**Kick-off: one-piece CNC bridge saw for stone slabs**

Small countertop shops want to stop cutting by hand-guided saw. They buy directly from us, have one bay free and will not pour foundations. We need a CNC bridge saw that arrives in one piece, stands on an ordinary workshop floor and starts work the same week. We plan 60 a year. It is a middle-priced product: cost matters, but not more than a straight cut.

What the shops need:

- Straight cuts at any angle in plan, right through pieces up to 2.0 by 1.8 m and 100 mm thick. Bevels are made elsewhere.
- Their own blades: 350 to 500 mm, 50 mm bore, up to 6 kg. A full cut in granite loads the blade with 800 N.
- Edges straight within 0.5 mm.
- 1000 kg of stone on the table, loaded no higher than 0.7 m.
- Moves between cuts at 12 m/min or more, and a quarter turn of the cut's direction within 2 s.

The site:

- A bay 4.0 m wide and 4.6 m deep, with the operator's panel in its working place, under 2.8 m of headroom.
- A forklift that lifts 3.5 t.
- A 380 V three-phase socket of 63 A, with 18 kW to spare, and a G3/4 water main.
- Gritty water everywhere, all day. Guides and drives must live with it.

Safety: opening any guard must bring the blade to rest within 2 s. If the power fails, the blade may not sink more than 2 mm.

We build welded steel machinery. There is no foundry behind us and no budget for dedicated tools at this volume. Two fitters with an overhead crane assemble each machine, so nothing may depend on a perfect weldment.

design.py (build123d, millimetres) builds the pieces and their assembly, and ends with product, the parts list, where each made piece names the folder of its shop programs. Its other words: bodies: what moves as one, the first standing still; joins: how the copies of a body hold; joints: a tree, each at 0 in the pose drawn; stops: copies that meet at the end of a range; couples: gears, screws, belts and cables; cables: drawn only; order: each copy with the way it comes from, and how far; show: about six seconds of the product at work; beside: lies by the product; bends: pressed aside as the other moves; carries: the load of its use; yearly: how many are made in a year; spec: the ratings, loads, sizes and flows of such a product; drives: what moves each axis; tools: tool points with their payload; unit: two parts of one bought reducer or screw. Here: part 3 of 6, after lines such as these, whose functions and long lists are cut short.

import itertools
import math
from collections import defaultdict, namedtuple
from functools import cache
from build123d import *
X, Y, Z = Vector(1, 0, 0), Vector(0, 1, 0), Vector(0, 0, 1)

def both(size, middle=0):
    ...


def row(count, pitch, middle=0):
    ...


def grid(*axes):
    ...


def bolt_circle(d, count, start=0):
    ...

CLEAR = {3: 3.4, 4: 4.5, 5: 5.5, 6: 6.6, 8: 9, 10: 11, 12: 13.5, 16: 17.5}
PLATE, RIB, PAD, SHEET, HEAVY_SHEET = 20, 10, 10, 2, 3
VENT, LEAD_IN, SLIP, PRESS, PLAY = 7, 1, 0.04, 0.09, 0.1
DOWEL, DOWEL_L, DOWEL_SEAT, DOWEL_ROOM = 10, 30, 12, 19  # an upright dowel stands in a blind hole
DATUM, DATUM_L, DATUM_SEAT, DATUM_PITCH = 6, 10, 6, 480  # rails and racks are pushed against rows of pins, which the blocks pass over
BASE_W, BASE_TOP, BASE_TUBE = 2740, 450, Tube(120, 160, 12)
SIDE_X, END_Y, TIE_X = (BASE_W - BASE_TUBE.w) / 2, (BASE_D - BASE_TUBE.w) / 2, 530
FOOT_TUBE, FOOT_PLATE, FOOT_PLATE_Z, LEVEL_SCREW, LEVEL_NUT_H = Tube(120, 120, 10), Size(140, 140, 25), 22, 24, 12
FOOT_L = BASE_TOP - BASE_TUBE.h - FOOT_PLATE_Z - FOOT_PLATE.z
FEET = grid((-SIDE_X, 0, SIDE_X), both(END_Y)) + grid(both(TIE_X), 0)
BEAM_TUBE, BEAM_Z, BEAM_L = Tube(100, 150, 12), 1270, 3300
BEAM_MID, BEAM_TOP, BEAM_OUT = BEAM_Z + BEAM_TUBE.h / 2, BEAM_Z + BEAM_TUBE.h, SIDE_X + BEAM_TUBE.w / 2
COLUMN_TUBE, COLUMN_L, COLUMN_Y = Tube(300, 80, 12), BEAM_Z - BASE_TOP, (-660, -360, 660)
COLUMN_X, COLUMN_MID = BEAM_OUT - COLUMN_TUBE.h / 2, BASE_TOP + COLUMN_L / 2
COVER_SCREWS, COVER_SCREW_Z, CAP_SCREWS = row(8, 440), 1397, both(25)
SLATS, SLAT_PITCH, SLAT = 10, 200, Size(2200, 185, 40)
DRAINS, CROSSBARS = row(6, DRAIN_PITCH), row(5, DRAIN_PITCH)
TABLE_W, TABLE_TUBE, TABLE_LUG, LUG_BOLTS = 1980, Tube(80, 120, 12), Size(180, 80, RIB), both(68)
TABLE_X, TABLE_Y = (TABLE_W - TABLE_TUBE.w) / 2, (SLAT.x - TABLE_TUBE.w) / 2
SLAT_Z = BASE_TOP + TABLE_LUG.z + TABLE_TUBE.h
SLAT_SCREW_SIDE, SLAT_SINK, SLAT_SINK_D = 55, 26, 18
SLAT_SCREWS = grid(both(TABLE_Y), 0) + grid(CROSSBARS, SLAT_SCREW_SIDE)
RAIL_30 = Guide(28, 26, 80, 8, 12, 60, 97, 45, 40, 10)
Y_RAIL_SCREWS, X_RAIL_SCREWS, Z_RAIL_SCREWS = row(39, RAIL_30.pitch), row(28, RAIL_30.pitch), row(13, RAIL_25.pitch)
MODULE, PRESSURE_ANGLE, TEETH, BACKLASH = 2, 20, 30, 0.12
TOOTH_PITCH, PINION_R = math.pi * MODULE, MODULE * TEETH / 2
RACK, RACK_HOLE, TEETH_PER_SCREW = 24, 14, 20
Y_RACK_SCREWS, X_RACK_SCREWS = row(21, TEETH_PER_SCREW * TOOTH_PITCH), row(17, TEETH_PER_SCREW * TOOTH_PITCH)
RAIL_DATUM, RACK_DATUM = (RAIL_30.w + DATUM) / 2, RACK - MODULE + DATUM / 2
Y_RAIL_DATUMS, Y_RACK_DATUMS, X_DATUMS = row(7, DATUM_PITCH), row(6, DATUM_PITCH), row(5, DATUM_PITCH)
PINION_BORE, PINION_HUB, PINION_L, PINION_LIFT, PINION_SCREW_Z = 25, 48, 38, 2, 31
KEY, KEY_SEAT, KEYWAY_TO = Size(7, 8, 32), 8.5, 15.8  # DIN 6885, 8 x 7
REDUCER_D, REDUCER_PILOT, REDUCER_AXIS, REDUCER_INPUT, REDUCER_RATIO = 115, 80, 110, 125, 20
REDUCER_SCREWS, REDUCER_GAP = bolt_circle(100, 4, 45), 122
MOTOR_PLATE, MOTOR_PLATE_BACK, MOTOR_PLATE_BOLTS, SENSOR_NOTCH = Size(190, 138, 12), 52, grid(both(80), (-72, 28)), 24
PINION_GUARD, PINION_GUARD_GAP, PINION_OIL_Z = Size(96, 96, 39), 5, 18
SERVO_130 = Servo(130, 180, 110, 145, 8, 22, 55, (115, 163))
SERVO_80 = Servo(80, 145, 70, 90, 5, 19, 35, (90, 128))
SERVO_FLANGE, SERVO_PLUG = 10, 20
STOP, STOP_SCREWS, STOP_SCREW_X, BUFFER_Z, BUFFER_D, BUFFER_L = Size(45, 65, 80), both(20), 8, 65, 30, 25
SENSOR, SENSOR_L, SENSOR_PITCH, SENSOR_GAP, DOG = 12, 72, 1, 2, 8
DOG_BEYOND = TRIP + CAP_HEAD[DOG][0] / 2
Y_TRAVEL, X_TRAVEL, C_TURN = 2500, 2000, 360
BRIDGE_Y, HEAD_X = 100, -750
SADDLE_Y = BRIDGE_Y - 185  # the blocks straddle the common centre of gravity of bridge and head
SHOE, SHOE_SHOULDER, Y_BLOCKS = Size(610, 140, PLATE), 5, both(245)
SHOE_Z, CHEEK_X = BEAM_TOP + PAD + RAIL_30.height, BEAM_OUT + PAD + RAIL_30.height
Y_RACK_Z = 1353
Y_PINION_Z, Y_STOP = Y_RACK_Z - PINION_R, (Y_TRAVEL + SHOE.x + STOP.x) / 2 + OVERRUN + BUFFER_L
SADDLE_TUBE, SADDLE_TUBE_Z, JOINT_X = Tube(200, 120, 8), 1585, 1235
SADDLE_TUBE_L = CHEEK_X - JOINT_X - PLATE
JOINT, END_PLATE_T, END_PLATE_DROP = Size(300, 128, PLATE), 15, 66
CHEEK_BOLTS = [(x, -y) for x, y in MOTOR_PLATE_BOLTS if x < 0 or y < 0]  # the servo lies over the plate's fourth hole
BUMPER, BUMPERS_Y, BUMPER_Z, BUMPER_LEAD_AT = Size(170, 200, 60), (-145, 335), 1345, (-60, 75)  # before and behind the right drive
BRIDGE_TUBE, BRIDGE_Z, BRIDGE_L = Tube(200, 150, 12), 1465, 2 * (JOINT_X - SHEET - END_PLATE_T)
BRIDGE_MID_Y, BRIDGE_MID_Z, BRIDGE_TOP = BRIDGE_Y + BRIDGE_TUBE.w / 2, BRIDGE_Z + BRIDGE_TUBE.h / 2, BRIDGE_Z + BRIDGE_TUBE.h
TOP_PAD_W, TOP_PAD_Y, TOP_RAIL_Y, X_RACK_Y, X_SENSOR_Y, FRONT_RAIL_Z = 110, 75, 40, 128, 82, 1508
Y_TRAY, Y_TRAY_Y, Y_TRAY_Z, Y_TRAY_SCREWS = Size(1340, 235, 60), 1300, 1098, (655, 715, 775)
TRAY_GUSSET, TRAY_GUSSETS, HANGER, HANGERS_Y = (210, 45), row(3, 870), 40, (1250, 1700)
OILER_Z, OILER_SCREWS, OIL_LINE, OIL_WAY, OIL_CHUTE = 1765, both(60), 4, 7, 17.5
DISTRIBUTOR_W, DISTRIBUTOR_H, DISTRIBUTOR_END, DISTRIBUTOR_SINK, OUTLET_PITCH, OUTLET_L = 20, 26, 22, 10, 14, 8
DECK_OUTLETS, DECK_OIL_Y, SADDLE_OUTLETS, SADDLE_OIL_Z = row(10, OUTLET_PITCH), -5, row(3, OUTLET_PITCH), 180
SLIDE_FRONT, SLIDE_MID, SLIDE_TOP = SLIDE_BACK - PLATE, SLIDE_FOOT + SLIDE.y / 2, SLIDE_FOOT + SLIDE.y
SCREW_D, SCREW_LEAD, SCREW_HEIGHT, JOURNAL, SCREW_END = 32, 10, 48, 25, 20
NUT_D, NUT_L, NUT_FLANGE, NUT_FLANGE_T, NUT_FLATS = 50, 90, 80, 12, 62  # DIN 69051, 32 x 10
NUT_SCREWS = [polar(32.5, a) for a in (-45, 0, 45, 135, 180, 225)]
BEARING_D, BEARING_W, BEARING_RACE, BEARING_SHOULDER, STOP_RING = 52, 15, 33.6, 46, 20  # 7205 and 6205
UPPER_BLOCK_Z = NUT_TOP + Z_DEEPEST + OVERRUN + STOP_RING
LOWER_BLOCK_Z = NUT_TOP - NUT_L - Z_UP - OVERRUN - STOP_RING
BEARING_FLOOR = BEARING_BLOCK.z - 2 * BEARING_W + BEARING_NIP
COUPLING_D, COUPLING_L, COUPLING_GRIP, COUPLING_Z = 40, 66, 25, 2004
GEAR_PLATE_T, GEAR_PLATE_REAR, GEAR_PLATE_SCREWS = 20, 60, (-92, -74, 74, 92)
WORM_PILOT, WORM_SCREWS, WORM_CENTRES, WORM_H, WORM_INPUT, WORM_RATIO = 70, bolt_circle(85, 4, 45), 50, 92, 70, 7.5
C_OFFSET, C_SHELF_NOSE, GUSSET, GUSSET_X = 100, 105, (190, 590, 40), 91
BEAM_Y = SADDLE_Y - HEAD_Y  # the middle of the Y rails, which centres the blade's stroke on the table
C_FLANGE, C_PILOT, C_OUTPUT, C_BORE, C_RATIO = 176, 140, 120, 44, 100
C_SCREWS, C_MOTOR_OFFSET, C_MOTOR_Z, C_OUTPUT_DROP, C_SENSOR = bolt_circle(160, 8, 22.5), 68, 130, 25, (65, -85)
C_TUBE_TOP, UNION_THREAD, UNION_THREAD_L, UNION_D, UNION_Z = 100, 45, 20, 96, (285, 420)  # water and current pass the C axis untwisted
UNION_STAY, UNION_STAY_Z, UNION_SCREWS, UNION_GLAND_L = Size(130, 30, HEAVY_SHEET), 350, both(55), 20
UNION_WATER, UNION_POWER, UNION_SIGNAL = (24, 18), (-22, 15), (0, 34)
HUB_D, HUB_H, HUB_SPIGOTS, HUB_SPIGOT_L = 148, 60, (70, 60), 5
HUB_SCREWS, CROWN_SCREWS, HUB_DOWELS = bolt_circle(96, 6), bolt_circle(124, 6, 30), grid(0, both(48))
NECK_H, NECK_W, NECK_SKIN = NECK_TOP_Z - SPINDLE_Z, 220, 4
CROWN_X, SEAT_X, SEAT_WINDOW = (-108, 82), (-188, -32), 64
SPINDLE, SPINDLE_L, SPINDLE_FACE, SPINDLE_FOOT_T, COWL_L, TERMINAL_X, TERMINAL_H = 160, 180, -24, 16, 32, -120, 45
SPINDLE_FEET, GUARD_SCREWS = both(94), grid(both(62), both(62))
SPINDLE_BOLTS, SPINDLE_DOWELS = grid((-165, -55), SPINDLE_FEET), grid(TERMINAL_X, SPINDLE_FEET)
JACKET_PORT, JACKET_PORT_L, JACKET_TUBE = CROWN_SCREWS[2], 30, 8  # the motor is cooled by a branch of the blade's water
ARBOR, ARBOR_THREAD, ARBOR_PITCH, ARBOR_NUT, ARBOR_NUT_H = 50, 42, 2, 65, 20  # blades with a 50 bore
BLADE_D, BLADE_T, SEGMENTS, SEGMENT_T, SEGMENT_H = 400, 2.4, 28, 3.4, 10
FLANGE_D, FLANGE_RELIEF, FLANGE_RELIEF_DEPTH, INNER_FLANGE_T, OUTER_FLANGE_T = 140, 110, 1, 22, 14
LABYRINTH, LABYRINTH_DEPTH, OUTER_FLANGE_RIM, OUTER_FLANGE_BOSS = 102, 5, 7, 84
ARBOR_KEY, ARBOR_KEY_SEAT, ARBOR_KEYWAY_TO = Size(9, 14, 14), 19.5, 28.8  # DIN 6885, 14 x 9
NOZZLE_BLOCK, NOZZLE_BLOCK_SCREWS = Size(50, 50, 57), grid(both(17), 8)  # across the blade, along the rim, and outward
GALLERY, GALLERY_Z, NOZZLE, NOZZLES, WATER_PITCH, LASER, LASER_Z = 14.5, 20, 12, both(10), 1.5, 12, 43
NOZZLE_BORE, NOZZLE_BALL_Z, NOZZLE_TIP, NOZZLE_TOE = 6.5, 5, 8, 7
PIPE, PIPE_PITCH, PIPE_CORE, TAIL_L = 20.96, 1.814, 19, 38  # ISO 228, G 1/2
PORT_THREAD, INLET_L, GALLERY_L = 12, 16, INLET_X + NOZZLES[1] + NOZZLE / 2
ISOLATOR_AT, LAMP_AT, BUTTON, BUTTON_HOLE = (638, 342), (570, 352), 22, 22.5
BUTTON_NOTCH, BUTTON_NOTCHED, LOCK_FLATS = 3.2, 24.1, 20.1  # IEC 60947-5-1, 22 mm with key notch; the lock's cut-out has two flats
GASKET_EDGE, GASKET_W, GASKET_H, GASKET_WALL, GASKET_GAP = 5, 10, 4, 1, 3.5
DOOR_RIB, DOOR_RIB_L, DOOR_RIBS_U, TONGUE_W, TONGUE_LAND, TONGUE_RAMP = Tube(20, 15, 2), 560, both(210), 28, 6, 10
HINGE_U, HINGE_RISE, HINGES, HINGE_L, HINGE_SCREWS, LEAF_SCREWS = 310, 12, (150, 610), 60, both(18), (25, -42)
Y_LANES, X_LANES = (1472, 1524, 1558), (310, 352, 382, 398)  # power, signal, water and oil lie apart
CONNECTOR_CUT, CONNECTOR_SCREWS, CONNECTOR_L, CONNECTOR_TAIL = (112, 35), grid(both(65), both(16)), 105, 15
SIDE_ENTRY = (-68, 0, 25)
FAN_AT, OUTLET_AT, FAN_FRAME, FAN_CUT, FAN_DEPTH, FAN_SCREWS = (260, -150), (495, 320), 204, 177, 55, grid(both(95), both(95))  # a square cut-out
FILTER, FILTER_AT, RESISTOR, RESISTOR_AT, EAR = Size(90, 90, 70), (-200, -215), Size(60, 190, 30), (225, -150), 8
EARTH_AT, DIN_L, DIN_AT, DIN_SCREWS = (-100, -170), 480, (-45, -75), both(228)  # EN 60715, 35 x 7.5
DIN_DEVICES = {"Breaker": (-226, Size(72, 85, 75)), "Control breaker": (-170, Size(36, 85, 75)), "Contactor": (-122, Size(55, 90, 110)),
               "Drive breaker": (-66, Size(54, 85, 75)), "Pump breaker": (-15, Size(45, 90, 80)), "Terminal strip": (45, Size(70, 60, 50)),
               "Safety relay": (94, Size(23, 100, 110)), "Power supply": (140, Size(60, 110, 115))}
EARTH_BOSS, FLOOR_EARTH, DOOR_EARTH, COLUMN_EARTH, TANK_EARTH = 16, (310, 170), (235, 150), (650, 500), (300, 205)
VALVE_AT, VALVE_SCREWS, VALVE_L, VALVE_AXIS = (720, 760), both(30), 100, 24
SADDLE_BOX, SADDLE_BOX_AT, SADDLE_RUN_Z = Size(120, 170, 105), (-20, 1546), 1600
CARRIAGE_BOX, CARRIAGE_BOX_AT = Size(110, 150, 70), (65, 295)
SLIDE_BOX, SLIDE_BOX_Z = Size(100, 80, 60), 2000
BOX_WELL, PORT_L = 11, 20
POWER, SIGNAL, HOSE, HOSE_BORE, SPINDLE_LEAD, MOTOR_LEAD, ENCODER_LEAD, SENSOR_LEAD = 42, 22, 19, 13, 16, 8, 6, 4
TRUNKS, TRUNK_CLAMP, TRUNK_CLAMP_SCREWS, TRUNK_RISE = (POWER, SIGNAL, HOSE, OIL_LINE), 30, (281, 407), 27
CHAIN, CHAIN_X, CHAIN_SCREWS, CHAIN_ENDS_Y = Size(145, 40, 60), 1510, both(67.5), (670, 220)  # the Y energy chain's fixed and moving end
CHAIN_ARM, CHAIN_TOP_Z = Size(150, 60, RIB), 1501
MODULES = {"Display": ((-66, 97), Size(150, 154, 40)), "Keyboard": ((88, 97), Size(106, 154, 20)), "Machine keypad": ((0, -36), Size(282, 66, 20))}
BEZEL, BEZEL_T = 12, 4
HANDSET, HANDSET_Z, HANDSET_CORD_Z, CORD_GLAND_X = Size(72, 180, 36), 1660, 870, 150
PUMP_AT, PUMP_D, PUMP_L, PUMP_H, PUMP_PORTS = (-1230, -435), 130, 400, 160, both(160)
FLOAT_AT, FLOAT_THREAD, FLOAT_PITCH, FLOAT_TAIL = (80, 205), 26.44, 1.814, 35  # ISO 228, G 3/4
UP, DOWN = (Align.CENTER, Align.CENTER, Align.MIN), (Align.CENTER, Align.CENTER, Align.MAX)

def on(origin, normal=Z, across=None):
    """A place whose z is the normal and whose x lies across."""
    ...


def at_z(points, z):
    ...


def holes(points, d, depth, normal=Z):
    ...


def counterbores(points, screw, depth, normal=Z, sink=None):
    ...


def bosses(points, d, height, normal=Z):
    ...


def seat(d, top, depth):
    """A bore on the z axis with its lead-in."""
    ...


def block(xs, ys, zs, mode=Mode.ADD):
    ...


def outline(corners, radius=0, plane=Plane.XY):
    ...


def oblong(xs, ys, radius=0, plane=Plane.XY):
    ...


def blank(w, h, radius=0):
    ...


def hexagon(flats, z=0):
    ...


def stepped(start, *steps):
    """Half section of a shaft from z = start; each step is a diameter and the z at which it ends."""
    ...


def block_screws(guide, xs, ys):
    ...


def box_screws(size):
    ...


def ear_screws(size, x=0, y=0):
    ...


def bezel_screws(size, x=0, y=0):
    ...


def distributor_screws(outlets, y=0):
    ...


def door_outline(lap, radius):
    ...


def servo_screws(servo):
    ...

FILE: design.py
def motor_seat(servo, place):
    """The recess and the tapped holes that take a servo's flange."""
    with Locations(place):
        seat(servo.spigot, 0, 4)
        holes(at_z(servo_screws(servo), 0), servo.screw, 2.5 * servo.screw)


REDUCER_MOTOR = on((0, REDUCER_INPUT, REDUCER_AXIS), Y)
WORM_MOTOR = on((-WORM_INPUT, WORM_CENTRES, WORM_H / 2), -X)
C_MOTOR = on((0, -C_MOTOR_OFFSET, C_MOTOR_Z), Z, Y)


def reducer_output_section(play=0):
    """Shaft, output bearings, planet carrier and crown wheel."""
    return stepped(-RAIL_30.height + PINION_LIFT, (PINION_BORE - SLIP / 2 + play, -5), (35 + play, 4 - play), (50 + play, 26 - play),
                   (92 + play, 50 + play), (30 + play, 76 - play), (76 + play, 89 + play))


def reducer_input_section(play=0):
    return stepped(-105 - play, (41 + 20 * play, -85 + play), (30 + play, -62 - play), (52 + 20 * play, -6 + 30 * play))


def make_reducer_housing():
    """Right-angle planetary reducer: the output face is at z = 0, the input along +y."""
    half = REDUCER_D / 2
    with BuildPart() as housing:
        revolve(stepped(-4, (REDUCER_PILOT - SLIP, 0), (REDUCER_D, REDUCER_AXIS - half)))
        extrude(oblong(both(half + 1), both(half, REDUCER_AXIS), 10, Plane.XZ.offset(half + 1)), REDUCER_INPUT + half, dir=Y)
        extrude(oblong(both(SERVO_130.square / 2), both(SERVO_130.square / 2, REDUCER_AXIS), 6, Plane.XZ.offset(-REDUCER_INPUT)), 24)
        holes(at_z(REDUCER_SCREWS, 0), 10, 18, -Z)
        motor_seat(SERVO_130, REDUCER_MOTOR)
        revolve(reducer_output_section(PLAY), mode=Mode.SUBTRACT)
        revolve(REDUCER_MOTOR * reducer_input_section(PLAY), REDUCER_MOTOR.z_axis, mode=Mode.SUBTRACT)
    return housing.part


KEY_Z = -RAIL_30.height + PINION_LIFT + 4


def make_reducer_output():
    with BuildPart() as shaft:
        revolve(reducer_output_section())
        block((KEY_SEAT, PINION_BORE), both(KEY.y / 2), (KEY_Z, KEY_Z + KEY.z), Mode.SUBTRACT)
    return shaft.part


def input_shaft(section, servo):
    """A gearbox's first shaft, with the keyed hub that takes the servo's shaft."""
    with BuildPart() as shaft:
        revolve(section)
        holes([(0, 0, 0)], servo.shaft, servo.shaft_l)
        block((0, servo.shaft / 2 + 2.8), both(3), (-servo.shaft_l, 0), Mode.SUBTRACT)
    return shaft.part


def worm_section(play=0):
    return stepped(-120 - play, (20 + play, -100 - play), (28 + 20 * play, -42 - play), (34 + play, -6 + 30 * play))


def worm_wheel_section(play=0):
    end = COUPLING_Z + COUPLING_L - COUPLING_GRIP - SLIDE_TOP - GEAR_PLATE_T
    return stepped(end, (SCREW_END + play, 4 - play), (40 + play, 34 - play), (71 + play, 58 + play), (40 + play, WORM_H - 6 + play))


def make_worm_housing():
    with BuildPart() as housing:
        extrude(oblong(both(58), (-58, WORM_CENTRES + 36), 16), WORM_H)
        revolve(stepped(-3, (WORM_PILOT - SLIP, WORM_H), (84, WORM_H + 6), (50, WORM_H + 16)))
        block((-WORM_INPUT, -40), both(SERVO_80.square / 2, WORM_CENTRES), both(SERVO_80.square / 2, WORM_H / 2))
        for z in row(4, 18, WORM_H / 2):  # cooling ribs
            block(both(40), (-58, -52), both(5, z), Mode.SUBTRACT)
        holes(at_z(WORM_SCREWS, 0), 8, 14, -Z)
        motor_seat(SERVO_80, WORM_MOTOR)
        revolve(worm_wheel_section(PLAY), mode=Mode.SUBTRACT)
        revolve(WORM_MOTOR * worm_section(PLAY), WORM_MOTOR.z_axis, mode=Mode.SUBTRACT)
    return housing.part


def make_worm_wheel():
    with BuildPart() as wheel:
        revolve(worm_wheel_section())
    return wheel.part


SCREW_FOOT_Z = LOWER_BLOCK_Z - BEARING_FLOOR - BEARING_W
SCREW_SHOULDER = UPPER_BLOCK_Z + BEARING_FLOOR - SCREW_FOOT_Z


def make_ball_screw():
    with BuildPart() as screw:
        revolve(stepped(0, (JOURNAL, BEARING_W), (SCREW_D, SCREW_SHOULDER), (JOURNAL, SCREW_SHOULDER + 50), (SCREW_END, COUPLING_Z + COUPLING_GRIP - SCREW_FOOT_Z)))
        chamfer(screw.faces().sort_by(Axis.Z)[0].edges() + screw.faces().sort_by(Axis.Z)[-1].edges(), LEAD_IN)
    return screw.part


def make_screw_lock_nut():
    with BuildPart() as nut:
        revolve(stepped(0, (BEARING_RACE - 1, 2), (38, 15)))
        holes([(0, 0, 15)], JOURNAL, 15)
        holes(at_z(bolt_circle(38, 4), 15), 5, 15)
    return nut.part


def make_ball_nut():
    with BuildPart() as nut:
        revolve(stepped(NUT_FLANGE_T - NUT_L, (NUT_D - SLIP, 0), (NUT_FLANGE, NUT_FLANGE_T)))
        Box(2 * NUT_FLANGE, NUT_FLATS, 2 * NUT_L, mode=Mode.INTERSECT)
        holes([(0, 0, NUT_FLANGE_T)], SCREW_D + PLAY, NUT_L)
        holes(at_z(NUT_SCREWS, NUT_FLANGE_T), CLEAR[8], NUT_FLANGE_T)
    return nut.part


def c_output_section(play=0):
    """Output flange, the carrier between the two main bearings, and the centre tube with its gear."""
    return stepped(-C_OUTPUT_DROP, (C_OUTPUT + play, -5 - play), (C_OUTPUT + 8 + play, 45 + play), (C_BORE + 6 + play, 72 - play),
                   (110 + play, 84 + play), (C_BORE + 6 + play, C_TUBE_TOP + play))


def c_input_section(play=0):
    return stepped(-58 - play, (25 + 20 * play, -42 - play), (34 + play, -6 + 30 * play))


def make_head_reducer_housing():
    """Hollow cycloidal reducer; its flange stands on z = 0."""
    half = SERVO_80.square / 2
    with BuildPart() as housing:
        revolve(stepped(-16, (C_PILOT - SLIP, 0), (C_FLANGE, 22), (150, C_TUBE_TOP)))
        extrude(oblong(both(half), both(half, -C_MOTOR_OFFSET), 6, Plane.XY.offset(60)), C_MOTOR_Z - 60)
        holes(at_z(C_SCREWS, 0), 8, 18, -Z)
        motor_seat(SERVO_80, C_MOTOR)
        revolve(c_output_section(PLAY), mode=Mode.SUBTRACT)
        revolve(C_MOTOR * c_input_section(PLAY), C_MOTOR.z_axis, mode=Mode.SUBTRACT)
    return housing.part


def make_head_reducer_output():
    with BuildPart() as output:
        revolve(c_output_section())
        holes([(0, 0, -C_OUTPUT_DROP)], C_BORE, C_MOTOR_Z + C_OUTPUT_DROP, -Z)
        holes([(0, 0, -C_OUTPUT_DROP)], HUB_SPIGOTS[1], HUB_SPIGOT_L + 1, -Z)
        holes(at_z(HUB_SCREWS, -C_OUTPUT_DROP), 10, 20, -Z)
        holes([(*HUB_DOWELS[1], -C_OUTPUT_DROP)], DOWEL, DOWEL_ROOM, -Z)
        holes([(0, 0, C_TUBE_TOP)], UNION_THREAD, UNION_THREAD_L + 2)
    return output.part


def union_rotor_section(play=0):
    """The stem that screws into the reducer's centre tube, and the drum with the slip rings."""
    return stepped(C_TUBE_TOP - UNION_THREAD_L, (UNION_THREAD, C_TUBE_TOP), (C_BORE + 6 + play, UNION_Z[0] + 15 - play), (64 + play, UNION_Z[1] - 25 + play))


def make_rotary_union_rotor():
    with BuildPart() as rotor:
        revolve(union_rotor_section())
    return rotor.part


def make_rotary_union_stator():
    """Its stay reaches back to the slide."""
    foot, top = UNION_Z
    with BuildPart() as stator:
        revolve(stepped(foot, (UNION_D, top)))
        block(both(20), (0, C_OFFSET), both(UNION_STAY.z / 2, UNION_STAY_Z))
        block(both(UNION_STAY.x / 2), (C_OFFSET - UNION_STAY.z, C_OFFSET), both(UNION_STAY.y / 2, UNION_STAY_Z))
        for at, d in ((UNION_POWER, SPINDLE_LEAD), (UNION_SIGNAL, ENCODER_LEAD)):
            bosses([(*at, top)], d + 8, UNION_GLAND_L)
        holes([(*UNION_WATER, top)], PIPE, PORT_THREAD)
        holes(grid(UNION_SCREWS, C_OFFSET, UNION_STAY_Z), CLEAR[6], UNION_STAY.z, Y)
        revolve(union_rotor_section(PLAY), mode=Mode.SUBTRACT)
    return stator.part


# Spindle: z runs along the arbor from the blade's plane, y is up
FLANGE_SEAT = LABYRINTH_DEPTH - INNER_FLANGE_T - BLADE_T / 2
NUT_SEAT = BLADE_T / 2 + OUTER_FLANGE_T


def arbor_section(play=0):
    """Rear bearing, rotor, paired front bearings, shoulder, blade seat and thread."""
    rear = SPINDLE_FACE - SPINDLE_L
    return stepped(rear + 5 - play, (40 + play, rear + 25 - play), (96 + 10 * play, rear + 135 + play), (70 + play, SPINDLE_FACE - 5 + play),
                   (62 + play, FLANGE_SEAT), (ARBOR - SLIP, NUT_SEAT - 3), (ARBOR_THREAD, NUT_SEAT + ARBOR_NUT_H + 1))


def make_spindle_housing():
    half, rear = SPINDLE / 2, SPINDLE_FACE - SPINDLE_L
    with BuildPart() as housing:
        extrude(oblong(both(half), both(half), 12, Plane.XY.offset(rear)), SPINDLE_L)
        with PolarLocations(0, 3, 180, 270):  # cooling ribs
            for y in row(6, 18):
                block((half - 7, half), both(4, y), (rear, SPINDLE_FACE - 24), Mode.SUBTRACT)
        block(both(NECK_W / 2 - 2), (half - SPINDLE_FOOT_T, half), SEAT_X)
        bosses([(0, half, TERMINAL_X)], SEAT_WINDOW - 8, TERMINAL_H, Y)
        bosses([(JACKET_PORT[1], half, JACKET_PORT[0])], JACKET_TUBE + 6, JACKET_PORT_L, Y)
        bosses([(half, 0, SPINDLE_FACE - 14)], JACKET_TUBE + 2, 10, X)  # the jacket's water runs out onto the slab
        bosses([(0, 0, SPINDLE_FACE)], LABYRINTH - 2, LABYRINTH_DEPTH)
        for r in (35, 43):  # labyrinth grooves
            revolve(oblong((r, r + 4), (SPINDLE_FACE + 1, SPINDLE_FACE + LABYRINTH_DEPTH), plane=Plane.XZ), mode=Mode.SUBTRACT)
        holes([(y, half, x) for x, y in SPINDLE_BOLTS], CLEAR[10], SPINDLE_FOOT_T, Y)
        holes([(y, half, x) for x, y in SPINDLE_DOWELS], DOWEL, DOWEL_SEAT, Y)
        holes(at_z(GUARD_SCREWS, SPINDLE_FACE), 8, 18)
        revolve(arbor_section(PLAY), mode=Mode.SUBTRACT)
    return housing.part


def make_spindle_fan_cowl():
    with BuildPart() as cowl:
        extrude(blank(SPINDLE, SPINDLE, 24), COWL_L)
        fillet(cowl.faces().sort_by(Axis.Z)[-1].edges(), 14)
        holes([(0, 0, 0)], SPINDLE - 20, COWL_L - 3, -Z)
        for y in row(7, 14):
            block(both(42), both(4, y), (0, COWL_L), Mode.SUBTRACT)
    return cowl.part


def make_spindle_arbor():
    with BuildPart() as arbor:
        revolve(arbor_section())
        extrude(hexagon(17, NUT_SEAT + ARBOR_NUT_H + 1), -15, mode=Mode.SUBTRACT)  # a key holds the arbor while its nut is turned
        block((ARBOR_KEY_SEAT, ARBOR), both(ARBOR_KEY.y / 2), (FLANGE_SEAT + 1, FLANGE_SEAT + 1 + ARBOR_KEY.z), Mode.SUBTRACT)
    return arbor.part


def make_blade():
    with BuildPart() as blade:
        Cylinder(BLADE_D / 2 - SEGMENT_H, BLADE_T)
        revolve(oblong((BLADE_D / 2 - SEGMENT_H, BLADE_D / 2), both(SEGMENT_T / 2), plane=Plane.XZ))
        with PolarLocations(BLADE_D / 2, SEGMENTS, 180 / SEGMENTS):
            Box(5 * SEGMENT_H, 4, SEGMENT_T, mode=Mode.SUBTRACT)
        Hole(ARBOR / 2)
    return blade.part


def make_star_knob():
    with BuildPart() as knob:
        revolve(stepped(-16, (8, 0), (16, 10), (36, 22)))
        holes(at_z(bolt_circle(42, 6), 22), 13, 12)
    return knob.part


# Water and oil
def make_hose_tail():
    """The sleeve is crimped over hose and barb."""
    with BuildPart() as tail:
        revolve(stepped(-10, (PIPE, 0), (HOSE + 4, TAIL_L)))
        extrude(hexagon(24), 8)
        revolve(oblong((HOSE_BORE / 2, HOSE / 2), (10, TAIL_L), plane=Plane.XZ), mode=Mode.SUBTRACT)
        holes([(0, 0, TAIL_L)], HOSE_BORE - 3, TAIL_L + 10)
    return tail.part


NOZZLE_BALL = Pos(0, 0, NOZZLE_BALL_Z) * Rot(0, NOZZLE_TOE, 0)


def make_nozzle():
    """Its ball is turned toward +x, so that the jet meets the blade's side at the rim."""
    with BuildPart() as nozzle:
        revolve(stepped(-9, (NOZZLE, NOZZLE_BALL_Z + 2)))
        extrude(hexagon(14), 4)
        with Locations(NOZZLE_BALL):
            bosses([(0, 0, 0)], NOZZLE_BORE + 2.5, NOZZLE_TIP)
            holes([(0, 0, NOZZLE_TIP)], NOZZLE_BORE, NOZZLE_TIP + 1)
        holes([(0, 0, -9)], NOZZLE_BORE + 1.5, NOZZLE_BALL_Z + 9, -Z)
    return nozzle.part


def make_line_laser():
    with BuildPart() as laser:
        revolve(stepped(-NOZZLE_BLOCK.y, (LASER - SLIP, 0), (16, 15)))
    return laser.part


def make_water_valve():
    with BuildPart() as valve:
        extrude(blank(80, 40, 4), 4)
        block(both(18), both(30), (4, 42))
        bosses([(0, -VALVE_L / 2, VALVE_AXIS)], 30, VALVE_L, Y)
        for way in (-1, 1):
            holes([(0, way * VALVE_L / 2, VALVE_AXIS)], PIPE, PORT_THREAD, Y * way)
        bosses([(0, 0, 42)], 34, 40)
        holes(grid(VALVE_SCREWS, 0, 4), CLEAR[6], 4)
    return valve.part


def make_water_pump():
    with BuildPart() as pump:
        bosses([(0, -PUMP_L / 2, PUMP_D / 2 + 5)], PUMP_D, PUMP_L, Y)
        bosses(grid(0, PUMP_PORTS, PUMP_D), 32, PUMP_H - PUMP_D)  # cable gland and outlet
        holes([(0, PUMP_PORTS[1], PUMP_H)], PIPE, PORT_THREAD)
        for y in PUMP_PORTS:
            block(both(55), both(15, y), (0, PUMP_D / 2))
    return pump.part


def make_float_valve():
    with BuildPart() as valve:
        revolve(stepped(-FLOAT_TAIL, (FLOAT_THREAD, 0), (42, 5), (32, 60), (8, 200)))
        with Locations((0, -25, 220)):
            Sphere(50)
        holes([(0, 0, -FLOAT_TAIL)], 19, FLOAT_TAIL, -Z)
    return valve.part


def make_oil_pump():
    with BuildPart() as pump:
        extrude(blank(PLATE, 140, 4), 4)
        extrude(oblong(both(30), both(48), 8, Plane.XY.offset(4)), 40)
        bosses([(-18, 48, 30)], 8, 30, Y)
        bosses([(-18, 78, 30)], 20, 10, Y)
        holes(grid(0, OILER_SCREWS, 4), CLEAR[6], 4)
    return pump.part


def oil_distributor(outlets):
    """The main line runs through it from end to end; each outlet has its metering unit."""
    screws = at_z(distributor_screws(outlets), DISTRIBUTOR_H)
    with BuildPart() as bar:
        Box(2 * (outlets[-1] + DISTRIBUTOR_END), DISTRIBUTOR_W, DISTRIBUTOR_H, align=UP)
        bosses(grid(outlets, 0, DISTRIBUTOR_H), OIL_LINE + 5, OUTLET_L)
        counterbores(screws, 6, DISTRIBUTOR_H, sink=DISTRIBUTOR_SINK)
    return bar.part


# Electrics. A port is a keyed socket with its plug: place, direction and the cable's diameter.
SADDLE_PORTS = [((SADDLE_BOX.x / 2, z - SADDLE_BOX_AT[1], lane - CHEEK_X - PLATE), X, d) for z in (CHAIN_TOP_Z, SADDLE_RUN_Z) for lane, d in zip(Y_LANES, (POWER, SIGNAL))]
SADDLE_PORTS += [((-SADDLE_BOX.x / 2, y, z), -X, d) for y, z, d in ((-30, 90, MOTOR_LEAD), (5, 70, ENCODER_LEAD), (40, 35, SENSOR_LEAD))]  # the right drive
SADDLE_PORTS += [((SADDLE_BOX.x / 2, y, z), X, d) for y, z, d in ((12, 40, MOTOR_LEAD), (2, 65, ENCODER_LEAD), (22, 68, SENSOR_LEAD))]  # the left drive
SADDLE_PORTS += [((x, -SADDLE_BOX.y / 2, BUMPER.x / 2 + BUMPER_LEAD_AT[0]), -Y, SENSOR_LEAD) for x in both(30)]  # the bumpers
CARRIAGE_PORTS = [((-CARRIAGE_BOX.x / 2, lane - CARRIAGE_BOX_AT[1], TRUNK_RISE), -X, d) for lane, d in zip(X_LANES, (POWER, SIGNAL))]
CARRIAGE_PORTS += [((x, -CARRIAGE_BOX.y / 2, 35), -Y, d) for x, d in ((-10, 20), (28, 12))]
CARRIAGE_PORTS += [((CARRIAGE_BOX.x / 2, y, 20), X, d) for y, d in ((-20, MOTOR_LEAD), (20, ENCODER_LEAD))]
CARRIAGE_PORTS += [((-38, -CARRIAGE_BOX.y / 2, z), -Y, SENSOR_LEAD) for z in (55, 15, 35)]
SLIDE_PORTS = [((SLIDE_BOX.x / 2, y, 30), X, d) for y, d in ((-14, 20), (16, 12))]
SLIDE_PORTS += [((-SLIDE_BOX.x / 2, y, 30), -X, d) for y, d in ((14, MOTOR_LEAD), (-14, ENCODER_LEAD))]
SLIDE_PORTS += [((x, -SLIDE_BOX.y / 2, z), -Y, d) for x, z, d in ((-22, 42, MOTOR_LEAD), (-22, 20, ENCODER_LEAD), (22, 20, SENSOR_LEAD), (22, 42, ENCODER_LEAD), (0, 30, SPINDLE_LEAD))]


def terminal_box(size, ports=()):
    """A box or a bumper, with four wells for its screws."""
    with BuildPart() as box:
        extrude(blank(size.x, size.y, 8), size.z)
        holes(at_z(box_screws(size), size.z), CLEAR[6], size.z)
        holes(at_z(box_screws(size), size.z), 15, size.z - 6)
        for place, way, d in ports:
            bosses([place], d + 8, PORT_L, way)
    return box.part


def make_trunk_clamp():
    first, last = TRUNK_CLAMP_SCREWS
    with BuildPart() as clamp:
        block(both(TRUNK_CLAMP / 2), (first - 7, last + 7), (0, 2 * TRUNK_RISE))
        for lane, d in zip(X_LANES, TRUNKS):
            holes([(TRUNK_CLAMP / 2, lane, TRUNK_RISE)], d + PLAY, TRUNK_CLAMP, X)
        holes(grid(0, TRUNK_CLAMP_SCREWS, 0), 5, 12, -Z)
    return clamp.part


def make_chain_bracket():
    """An end of the energy chain; its insert grips the two trunks and the hose."""
    with BuildPart() as bracket:
        Box(*CHAIN, align=UP)
        for lane, d in zip(Y_LANES, TRUNKS):
            holes([(lane - CHAIN_X, CHAIN.y / 2, CHAIN.z / 2)], d + PLAY, CHAIN.y, Y)
        holes(grid(CHAIN_SCREWS, 0, 0), 5, 12, -Z)
    return bracket.part


def make_earth_lug():
    with BuildPart() as lug:
        Cylinder(6, SHEET, align=UP)
        block(both(4), (0, 22), (0, SHEET))
        bosses([(0, 18, SHEET)], 8, 12)
        holes([(0, 0, SHEET)], CLEAR[5], SHEET)
    return lug.part


def make_bulkhead_connector():
    with BuildPart() as connector:
        extrude(blank(142, 46, 4), 4)
        extrude(oblong(both(58), both(21), 6, Plane.XY.offset(4)), 76)
        bosses([(0, 0, 80)], POWER + 8, CONNECTOR_L - 80)
        bosses([SIDE_ENTRY], 16, 12, X)
        extrude(blank(CONNECTOR_CUT[0] - 1, CONNECTOR_CUT[1] - 1, 2), -CONNECTOR_TAIL)
        holes(at_z(CONNECTOR_SCREWS, 4), CLEAR[4], 4)
    return connector.part


def filter_grille(depth):
    with BuildPart() as grille:
        extrude(blank(FAN_FRAME, FAN_FRAME, 5), 4)
        block(both(86), both(86), (4, 14))
        extrude(blank(FAN_CUT - 1, FAN_CUT - 1, 3), -depth)
        for x in row(8, 15):
            block(both(5, x), both(60), (-depth, 14), Mode.SUBTRACT)
        holes(at_z(FAN_SCREWS, 4), CLEAR[4], 4)
    return grille.part


def panel_device(size):
    """A drive, filter or resistor: a finned base with two ears, and its case."""
    with BuildPart() as device:
        extrude(blank(size.x, size.y + 4 * EAR, 3), HEAVY_SHEET)
        extrude(blank(size.x, size.y, 3), size.z)
        for x in row(4, size.x / 5):
            block(both(size.x / 16, x), both(size.y), (6, size.z / 3), Mode.SUBTRACT)
        holes(at_z(ear_screws(size), HEAVY_SHEET), CLEAR[5], HEAVY_SHEET)
    return device.part

def make_din_rail():
    half = [(13.5, 0), (13.5, 6.5), (17.5, 6.5), (17.5, 7.5), (12.5, 7.5), (12.5, 1)]
    with BuildPart() as rail:
        extrude(outline(half + [(-y, z) for y, z in half[::-1]], plane=Plane.YZ), DIN_L / 2, both=True)
        holes(grid(DIN_SCREWS, 0, 1), CLEAR[5], 1)
    return rail.part


def din_device(name):
    size = DIN_DEVICES[name][1]
    with BuildPart() as device:
        block(both(size.x / 2), both(size.y / 2), (3, size.z))
        block(both(size.x / 2 - 3), both(12), (size.z, size.z + 8))
        block(both(size.x), both(17), (0, 7.5), Mode.SUBTRACT)
        block(both(size.x), both(17.5), (6.5, 7.5), Mode.SUBTRACT)
    return device.part


def panel_head(*steps, grip=0, shackle=0):
    """What stands in front of a 22 mm panel hole, with its threaded neck and its key."""
    d, front = steps[-1]
    with BuildPart() as head:
        revolve(stepped(-14, (BUTTON, 0), *steps))
        block(both(BUTTON_NOTCH / 2 - PLAY), (0, BUTTON_NOTCHED - BUTTON_HOLE / 2 - 2 * PLAY), (-SHEET, 0))
        if grip:
            block(both(4), both(d / 2 - 1), (front, front + grip))
        if shackle:
            holes([(4, d / 4, front + grip / 2)], shackle, 8, X)
    return head.part


def contact_block(w, h, depth):
    with BuildPart() as contacts:
        extrude(blank(w, h, 3), -depth)
        holes([(0, 0, 0)], BUTTON, 14)
    return contacts.part


def fascia_module(name, columns=0, rows=0):
    size = MODULES[name][1]
    w, h = size.x - 2 * BEZEL, size.y - 2 * BEZEL
    with BuildPart() as module:
        extrude(blank(size.x, size.y, 3), BEZEL_T)
        extrude(blank(w, h, 2), -size.z)
        holes(at_z(bezel_screws(size), BEZEL_T), CLEAR[4], BEZEL_T)
        with Locations((0, 0, BEZEL_T)):
            if columns:
                with GridLocations(w / columns, h / rows, columns, rows):
                    Box(w / columns - 4, h / rows - 4, 2, align=UP)
            else:
                Box(w, h, 1, align=DOWN, mode=Mode.SUBTRACT)
    return module.part


HANDWHEEL_AT = on((0, -25, HANDSET.z))


def handwheel_section(play=0):
    """Encoder disc, shaft, dial and knob."""
    return stepped(-14 - play, (30 + play, -8 + play), (6 + play, 0), (62, 8), (48, 22))


def make_handset():
    with BuildPart() as handset:
        extrude(blank(HANDSET.x, HANDSET.y, 14), HANDSET.z)
        bosses(grid(both(17), 55, HANDSET.z), 20, 14)
        holes([(0, -HANDSET.y / 2, HANDSET.z / 2)], BUTTON, 12, -Y)
        revolve(HANDWHEEL_AT * handwheel_section(PLAY), HANDWHEEL_AT.z_axis, mode=Mode.SUBTRACT)
    return handset.part


def make_handset_stop():
    with BuildPart() as button:
        revolve(stepped(0, (16, 8), (30, 20)))
    return button.part


def make_handset_dial():
    with BuildPart() as dial:
        revolve(handwheel_section())
        bosses([(0, -16, 22)], 10, 14)
    return dial.part


def hinge_base(switched=False):
    """The hinge's pin lies along y; the leaves meet at 180 degrees."""
    with BuildPart() as leaf:
        block((6, LEAF_SCREWS[0] + 12), both(HINGE_L / 2), (-HINGE_RISE, 0))
        block((0, 6), both(10), (-5, 0))
        bosses([(0, -10, 0)], 10, 20, Y)
        bosses([(0, -HINGE_L / 2, 0)], 5, HINGE_L, Y)
        counterbores(grid(LEAF_SCREWS[0], HINGE_SCREWS, 0), 5, HINGE_RISE, sink=HINGE_RISE - HEAVY_SHEET)
        if switched:
            bosses([(LEAF_SCREWS[0], 0, -HINGE_RISE)], 10, 8, -Z)  # the sealed outlet of its lead
    return leaf.part


def make_hinge_leaf():
    thick = HINGE_RISE - GASKET_GAP - HEAVY_SHEET
    with BuildPart() as leaf:
        block((LEAF_SCREWS[1] - 12, 0), both(HINGE_L / 2), (-thick, 0))
        bosses([(0, -HINGE_L / 2, 0)], 10, HINGE_L, Y)
        block(both(6), both(10 + PLAY), both(HINGE_RISE), Mode.SUBTRACT)
        holes([(0, HINGE_L / 2, 0)], 5 + PLAY, HINGE_L, Y)
        counterbores(grid(LEAF_SCREWS[1], HINGE_SCREWS, 0), 5, thick, sink=thick - HEAVY_SHEET)
    return leaf.part


def make_lock_barrel():
    with BuildPart() as barrel:
        revolve(stepped(-14, (BUTTON, 0), (28, 5)))
        for flat in ((LOCK_FLATS / 2 - PLAY, BUTTON), (-BUTTON, PLAY - LOCK_FLATS / 2)):
            block(flat, both(BUTTON), (-14, 0), Mode.SUBTRACT)
        holes([(0, 0, 5)], 12 + PLAY, 19)
    return barrel.part


def make_lock_insert():
    with BuildPart() as insert:
        revolve(stepped(-14, (12, 5), (22, 7)))
        block(both(4), both(4), (7, 15))  # for an 8 mm square key
        block(both(4), both(4), (-17.5, -14))
        holes([(0, 0, -18)], 5, 13, -Z)
    return insert.part


def make_lock_tongue():
    catch, side, land = -2 * HEAVY_SHEET - GASKET_GAP, TONGUE_W / 2, TONGUE_LAND / 2
    drop = (side - land) * math.tan(math.radians(TONGUE_RAMP))
    with BuildPart() as tongue:
        extrude(outline([(9, -18), (-26, -18), (-26, catch - 4), (-42, catch - 4), (-42, catch), (-22, catch), (-22, -14), (9, -14)], plane=Plane.XZ), side, both=True)
        for way in (-1, 1):  # ramps that draw the door onto its seal
            extrude(outline([(way * land, catch), (way * side, catch), (way * side, catch - drop)], plane=Plane.YZ), -42, mode=Mode.SUBTRACT)
        block(both(4), both(4), (-18, -14), Mode.SUBTRACT)
    return tongue.part


def make_door_gasket():
    """A hollow profile, joined to a ring. It is 5 high when free, and is drawn as the shut door squeezes it."""
    outside = GASKET_EDGE + GASKET_W
    with BuildPart() as gasket:
        extrude(door_outline(outside, 18), GASKET_H)
        extrude(door_outline(GASKET_EDGE, 8), GASKET_H, mode=Mode.SUBTRACT)
        with BuildSketch(Plane.XY.offset(GASKET_WALL)):
            add(door_outline(outside - GASKET_WALL, 17))
            add(door_outline(GASKET_EDGE + GASKET_WALL, 9), mode=Mode.SUBTRACT)
        extrude(amount=GASKET_H - 2 * GASKET_WALL, mode=Mode.SUBTRACT)
    return gasket.part


def make_cord_gland():
    with BuildPart() as gland:
        revolve(stepped(-10, (BUTTON, 0), (24, 24)))
        extrude(hexagon(27), 5)
        holes([(0, 0, 24)], MOTOR_LEAD + 2, 34)
    return gland.part


def make_mains_plug():
    with BuildPart() as plug:  # IEC 60309, 63 A
        revolve(stepped(0, (40, 40), (80, 150), (100, 175), (70, 240)))
    return plug.part


# Where each copy stands, what it moves with, and the order in which the machine goes together.
# Screws go in with medium thread locker and water fittings with thread sealant; neither is listed as a join
# Dowels and datum pins (m6) and the bearings' inner rings (on k5) are light drive fits; they are drawn at their nominal size and listed as pressed
AT, BODIES, JOINS, ORDER = defaultdict(list), defaultdict(list), [], []


def fit(name, body, places):
    """Enters copies of a piece on a body, and gives their names."""
    places = places if isinstance(places, list) else [places]
    names = [f"{name}-{len(AT[name]) + k + 1}" for k in range(len(places))]
    AT[name] += places
    BODIES[body] += names
    return names


def joined(names, how, *others):
    """Joins the copies to the others, sharing them out evenly."""
    JOINS.extend([name, others[k * len(others) // len(names)], how] for k, name in enumerate(names))
    return names


def put(names, way=Z, travel=80, *then):
    """A step of the order; further moves outward follow where the first ends among other pieces."""
    if then:
        return {"put": names, "path": [tuple(move) for move in (way * travel, *then)]}
    return {"put": names, "from": tuple(way), "travel": travel}


def group(name, steps, way, travel, *then):
    return [{"group": name, "steps": steps}, put(["@" + name], way, travel, *then)]


def spots(place, points, normal=Z):
    return [place * on(p, normal) for p in points]


def toward(place, way=Z):
    return Vector(*(round(v, 9) for v in (place * Pos(way)).position - place.position))


def drive_in(name, body, place, points, normal=Z, travel=80, *then):
    return put(fit(name, body, spots(place, points, normal)), toward(place, normal), travel, *then)


def clinch(screw, sheet, body, place, points, normal=-Z):
    return put(joined(fit(f"Clinch nut M{screw}", body, spots(place, points, normal)), "press", sheet), toward(place, normal), 30)


def dowels(host, body, place, points, normal=Z, seat_depth=DOWEL_SEAT, name="Dowel"):
    """Pins driven so deep into the holes whose mouths are given."""
    feet = [Vector(p) - normal * seat_depth for p in points]
    return put(joined(fit(name, body, spots(place, feet, normal)), "press", host), toward(place, normal), 40)


def datum_pins(host, body, place, points, normal=Z):
    return dowels(host, body, place, at_z(points, 0), normal, DATUM_SEAT, "Datum pin")


def distributor_steps(name, body, place, outlets):
    return [put(fit(name, body, place), toward(place)), drive_in("Cap screw M6x25", body, place, at_z(distributor_screws(outlets), DISTRIBUTOR_H - DISTRIBUTOR_SINK))]


def box_steps(name, body, place, size):
    return [put(fit(name, body, place), toward(place)), drive_in("Cap screw M6x16", body, place, at_z(box_screws(size), 6), travel=130)]


def earth_steps(body, place, screw="Earth screw"):
    return [put(fit("Earth lug", body, place), toward(place), 30), drive_in(screw, body, place, [(0, 0, SHEET)], travel=30)]


def earth_boss_steps(body, place, sheet):
    return [put(joined(fit("Earth boss", body, place), "weld", sheet), toward(place), 30), *earth_steps(body, place * Pos(0, 0, EARTH_BOSS))]


def sensor_steps(body, face, nut):
    """A proximity switch in its tapped hole, and the lock nut that lies so far behind its face."""
    return [put(fit("Proximity switch", body, face), toward(face)), put(fit("Switch nut", body, face * Pos(0, 0, nut)), toward(face), 30)]


def rack_drive(name, body, rack, along, clocking, plug_side):
    """Reducer, pinion and servo on their plate, so far along a rack."""
    axis = rack * Pos(along, PINION_R, RAIL_30.height)
    housing, plate = axis * Rot(0, 0, clocking), axis * Pos(0, 0, -MOTOR_PLATE.z)
    shaft = axis * Rot(0, 0, -90 - math.degrees(along / PINION_R) % (360 / TEETH))
    pinion, motor = shaft * Pos(0, 0, PINION_LIFT - RAIL_30.height), housing * REDUCER_MOTOR
    turning, rotor = f"{name} pinion", f"{name} rotor"
    return group(f"{name} drive", [
        put(fit("Reducer housing", body, housing) + fit("Reducer output", turning, shaft) + fit("Reducer input", rotor, motor)),
        put(fit("Pinion key", turning, shaft * Pos(KEY_SEAT, 0, KEY_Z)), toward(shaft, X), 120),
        put(fit("Pinion", turning, pinion), toward(axis, -Z)),
        drive_in("Set screw M6x8", turning, pinion, [(KEY_SEAT + KEY.x + 8, 0, PINION_SCREW_Z)], X),
        *group(f"{name} motor plate", [
            put(plates := fit("Motor plate", body, plate)),
            put(joined(fit("Pinion guard", body, plate * Pos(0, 0, -PINION_GUARD.z)), "weld", *plates), toward(axis, -Z)),
        ], toward(axis, -Z), 80),
        drive_in("Button screw M10x25", body, plate, at_z(REDUCER_SCREWS, 0), -Z),
        put(fit("Axis servo case", body, motor * Rot(0, 0, plug_side)) + fit("Axis servo rotor", rotor, motor), toward(motor)),
        drive_in("Cap screw M8x25", body, motor, at_z(servo_screws(SERVO_130), SERVO_FLANGE), travel=220),
    ], toward(rack, Y), 200)


def stop_steps(body, place):
    return [put(fit("Stop block", body, place), Z, 120), drive_in("Cap screw M8x80", body, place, grid(STOP_SCREW_X, STOP_SCREWS, STOP.z - 12), travel=120),
            drive_in("Buffer", body, place, [(STOP.x / 2, 0, BUFFER_Z)], X, 40)]


WORLD, HALF_TURN = Location(), Rot(0, 0, 180)
SIDES = {"left": HALF_TURN, "right": WORLD}
BEAM_SIDES = {side: Pos(0, BEAM_Y, 0) * turn for side, turn in SIDES.items()}

# The welded frame
BASE_MID, FOOT_TOP = BASE_TOP - BASE_TUBE.h / 2, FOOT_PLATE_Z + FOOT_PLATE.z
BEAMS = [turn * on((SIDE_X, 0, BEAM_MID), Z, -Y) for turn in BEAM_SIDES.values()]
ORDER += [
    put(fit("Base beam", "frame", Pos(0, -END_Y, BASE_MID))),
    put(joined(fit("Base side", "frame", [turn * on((SIDE_X, 0, BASE_MID), Z, Y) for turn in SIDES.values()]), "weld", "Base beam-1"), Y, 200),
    put(joined(fit("Base tie", "frame", [on((x, 0, BASE_MID), Z, Y) for x in both(TIE_X)]), "weld", "Base beam-1"), Z, 200),
    put(fit("Base beam", "frame", HALF_TURN * Pos(0, -END_Y, BASE_MID)), Y, 200),
    put(joined(fit("Foot", "frame", [on((x, y, FOOT_TOP + FOOT_L / 2), X, Z) for x, y in FEET]), "weld", *["Base beam-1", "Base beam-2"] * 3, "Base tie-1", "Base tie-2"), -Z),
    put(joined(fit("Foot plate", "frame", [Pos(x, y, FOOT_PLATE_Z) for x, y in FEET]), "weld", *[f"Foot-{k + 1}" for k in range(len(FEET))]), -Z),
    put(joined(fit("Column", "frame", [on((-COLUMN_X, y, COLUMN_MID), X, Z) for y in COLUMN_Y[::2]]), "weld", "Base side-1")),
    put(joined(fit("Column", "frame", on((-COLUMN_X, COLUMN_Y[1], COLUMN_MID), X, Z)), "weld", "Base side-1"), -X, 200),
    *[put(joined(fit(name, "frame", on((COLUMN_X, y, COLUMN_MID), -X, Z)), "weld", "Base side-2"), X, 200) for name, y in zip(("Column", "Middle column", "Rear column"), COLUMN_Y)],
    put(fit("Side beam", "frame", BEAMS)),
    put(joined(fit("Tray hanger", "frame", [on((BEAM_OUT, y, Y_TRAY_Z), -Y) for y in HANGERS_Y]), "weld", "Side beam-2"), -Z),
]
joined(["Base side-1", "Base side-2", "Base tie-1", "Base tie-2"], "weld", "Base beam-2")
joined(["Column-1", "Column-2", "Column-3", "Column-4", "Middle column-1", "Rear column-1"], "weld", "Side beam-1", "Side beam-2")
for beam, turn in zip(("Side beam-1", "Side beam-2"), BEAM_SIDES.values()):
    ORDER += [
        put(joined(fit("Y rail pad", "frame", turn * on((SIDE_X, 0, BEAM_TOP), Z, Y)), "weld", beam)),
        put(joined(fit("Y rack pad", "frame", turn * on((BEAM_OUT, 0, Y_RACK_Z + RACK_HOLE), X)), "weld", beam), toward(turn, X)),
        put(joined(fit("Cover ledge", "frame", turn * on((SIDE_X - BEAM_TUBE.w / 2, 0, COVER_SCREW_Z), -X)), "weld", beam), toward(turn, -X)),
        put(joined(fit("Beam cap", "frame", turn * on((SIDE_X, -BEAM_L / 2, BEAM_MID), -Y)), "weld", beam), toward(turn, -Y)),
        put(joined(fit("Beam cap", "frame", turn * on((SIDE_X, BEAM_L / 2, BEAM_MID), Y, -X)), "weld", beam), toward(turn, Y)),
    ]
LEVEL_NUTS = fit("Levelling nut", "frame", [Pos(x, y, FOOT_PLATE_Z - LEVEL_NUT_H) for x, y in FEET])
for nut, (x, y) in zip(LEVEL_NUTS, FEET):
    ORDER += group("foot with " + nut, [put(fit("Levelling foot", "frame", Pos(x, y, 0))), put([nut], Z, 100)], -Z, 120)

# The table
TABLE_MID = SLAT_Z - TABLE_TUBE.h / 2
LUGS = [Pos(x, y, BASE_TOP) for x, y in grid(both(TABLE_X), both(END_Y))]
SLAT_PLACES = [on((x, 0, SLAT_Z), Z, Y * math.copysign(1, x)) for x in row(SLATS, SLAT_PITCH)]
ORDER += [*group("table", [
    put(fit("Table side", "frame", HALF_TURN * on((TABLE_X, 0, TABLE_MID), Z, Y))),
    put(joined(fit("Table crossbar", "frame", [Pos(0, y, TABLE_MID) for y in CROSSBARS]), "weld", "Table side-1"), Z, 150),
    put(joined(fit("Table end", "frame", [turn * Pos(0, -TABLE_Y, TABLE_MID) for turn in SIDES.values()]), "weld", "Table side-1"), Z, 150),
    put(fit("Table side", "frame", on((TABLE_X, 0, TABLE_MID), Z, Y)), X, 150),
    put(joined(fit("Table lug", "frame", LUGS), "weld", "Table side-1", "Table side-2"), -Z),
], Z, 1000),
    put(fit("Hexagon bolt M12x25", "frame", [p for lug in LUGS for p in spots(lug, grid(LUG_BOLTS, 0, TABLE_LUG.z))]), Z, 160),
    put(fit("Slat", "frame", SLAT_PLACES)),
    put(fit("Slat screw", "frame", [p for slat in SLAT_PLACES for p in spots(slat, at_z(SLAT_SCREWS, SLAT.z - SLAT_SINK))])),
]
joined([f"Table crossbar-{k + 1}" for k in range(len(CROSSBARS))] + ["Table end-1", "Table end-2"], "weld", "Table side-2")

# Y rails, racks and saddles
BUMPER_ARMS = [on((CHEEK_X + PLATE + BUMPER.x / 2, SADDLE_Y + y + RIB / 2, BUMPER_Z), -Y) for y in BUMPERS_Y]
BUMPER_BACKS = BUMPER_ARMS[0] * Pos(0, 0, RIB), BUMPER_ARMS[1] * on((0, 0, 0), -Z)
CHAIN_TOP = Pos(CHAIN_X, CHAIN_ENDS_Y[1], CHAIN_TOP_Z - CHAIN.z / 2)


def right_saddle_steps(cheek):
    """The energy chain's moving end, and the bumpers that stop the bridge before its drive shears past cabinet or post."""
    return [put(joined(fit("Bumper arm", "bridge", BUMPER_ARMS), "weld", cheek), X, 200),
            put(joined(fit("Chain arm", "bridge", CHAIN_TOP * Pos(0, 0, -CHAIN_ARM.z)), "weld", cheek), X, 200),
            put(fit("Chain bracket", "bridge", CHAIN_TOP)),
            drive_in("Cap screw M5x20", "bridge", CHAIN_TOP, grid(CHAIN_SCREWS, 0, -CHAIN_ARM.z), -Z),
            *[step for back in BUMPER_BACKS for step in box_steps("Trip bumper", "bridge", back, BUMPER)]]


for k, (side, turn) in enumerate(BEAM_SIDES.items(), 1):
    out, rail, rack = toward(turn, X), turn * on((SIDE_X, 0, BEAM_TOP + PAD), Z, Y), turn * on((BEAM_OUT + PAD, 0, Y_RACK_Z), X, -Y)
    apron, shoe = turn * on((BEAM_OUT, 0, COVER_SCREW_Z), X), Pos(0, SADDLE_Y, 0) * SIDES[side] * on((SIDE_X, 0, SHOE_Z), Z, -Y)
    cheek, box, outside = f"Saddle cheek-{k}", f"Saddle box-{k}", out.X * (CHEEK_X + PLATE)
    sensor_x = BEAM_OUT + SHEET + DOG + SENSOR_GAP
    ORDER += [
        datum_pins(f"Y rail pad-{k}", "frame", rail, grid(Y_RAIL_DATUMS, RAIL_DATUM)),
        put(fit("Y rail", "frame", rail)),
        drive_in("Cap screw M8x30", "frame", rail, grid(Y_RAIL_SCREWS, 0, RAIL_30.h - RAIL_30.sink)),
        *[put(fit("Guide block 30", "bridge", on((out.X * SIDE_X, SADDLE_Y + y, BEAM_TOP + PAD), Z, Y)), Y * math.copysign(1, y), BEAM_L / 2) for y in Y_BLOCKS],
        datum_pins(f"Y rack pad-{k}", "frame", rack, grid(Y_RACK_DATUMS, -RACK_DATUM)),
        put(fit("Y rack", "frame", rack), out),
        drive_in("Cap screw M6x25", "frame", rack, grid(Y_RACK_SCREWS, -RACK_HOLE, RACK - 7)),
        put(fit("Rail apron", "frame", apron), out),
        drive_in("Button screw M6x12", "frame", apron, grid(COVER_SCREWS, 0, SHEET)),
        drive_in("Switch dog", "frame", apron, grid(both(Y_TRAVEL / 2 + DOG_BEYOND), 0, SHEET)),
        *[step for way in (-1, 1) for step in stop_steps("frame", on((out.X * SIDE_X, BEAM_Y + way * Y_STOP, BEAM_TOP), Z, Y * -way))],
        *group(f"{side} saddle", [
            put(fit("Saddle cheek", "bridge", on((out.X * (CHEEK_X + PLATE / 2) - PLATE / 2, SADDLE_Y, Y_PINION_Z), X))),
            put(joined(fit("Saddle box", "bridge", on((out.X * (CHEEK_X - SADDLE_TUBE_L / 2), BRIDGE_MID_Y, SADDLE_TUBE_Z), Z * out.X, out)), "weld", cheek), -out),
            put(joined(fit("Saddle flange", "bridge", on((out.X * (JOINT_X + JOINT.z), BRIDGE_MID_Y, SADDLE_TUBE_Z), -out, Y * -out.X)), "weld", box), -out),
            put(joined(fit("Saddle shoe", "bridge", shoe), "weld", cheek), -out, 200),
            *(right_saddle_steps(cheek) if side == "right" else []),
            *sensor_steps("bridge", on((out.X * sensor_x, SADDLE_Y, COVER_SCREW_Z), out), CHEEK_X + PLATE - sensor_x),
            *distributor_steps("Saddle oil distributor", "bridge", on((outside, SADDLE_Y, Y_PINION_Z + SADDLE_OIL_Z), out), SADDLE_OUTLETS),
        ], out, 260),
        drive_in("Cap screw M8x20", "bridge", shoe, at_z(block_screws(RAIL_30, Y_BLOCKS, 0), SHOE.z - 9), travel=200),
        put(joined(fit("Vent plug", "bridge", spots(WORLD, at_z(block_screws(RAIL_30, out.X * SIDE_X, SADDLE_Y + Y_BLOCKS[1]), SADDLE_TUBE_Z + SADDLE_TUBE.h / 2))), "press", box)),
        *rack_drive(f"Y {side}", "bridge", rack, out.X * (BEAM_Y - SADDLE_Y), 90 * out.X, 90 * out.X),
        drive_in("Flange bolt", "bridge", WORLD, [(outside, SADDLE_Y + y, Y_PINION_Z + z) for y, z in CHEEK_BOLTS], out, 200),
    ]

# The bridge
BRIDGE = Pos(0, BRIDGE_Y, 0)
TOP_RAIL, FRONT_RAIL, X_RACK = BRIDGE * Pos(0, TOP_RAIL_Y, BRIDGE_TOP + PAD), BRIDGE * on((0, -PAD, FRONT_RAIL_Z), -Y), BRIDGE * Pos(0, X_RACK_Y, BRIDGE_TOP + PAD)
END_PLATES = [on((way * BRIDGE_L / 2, BRIDGE_MID_Y, SADDLE_TUBE_Z), X * way, Y * way) for way in (-1, 1)]
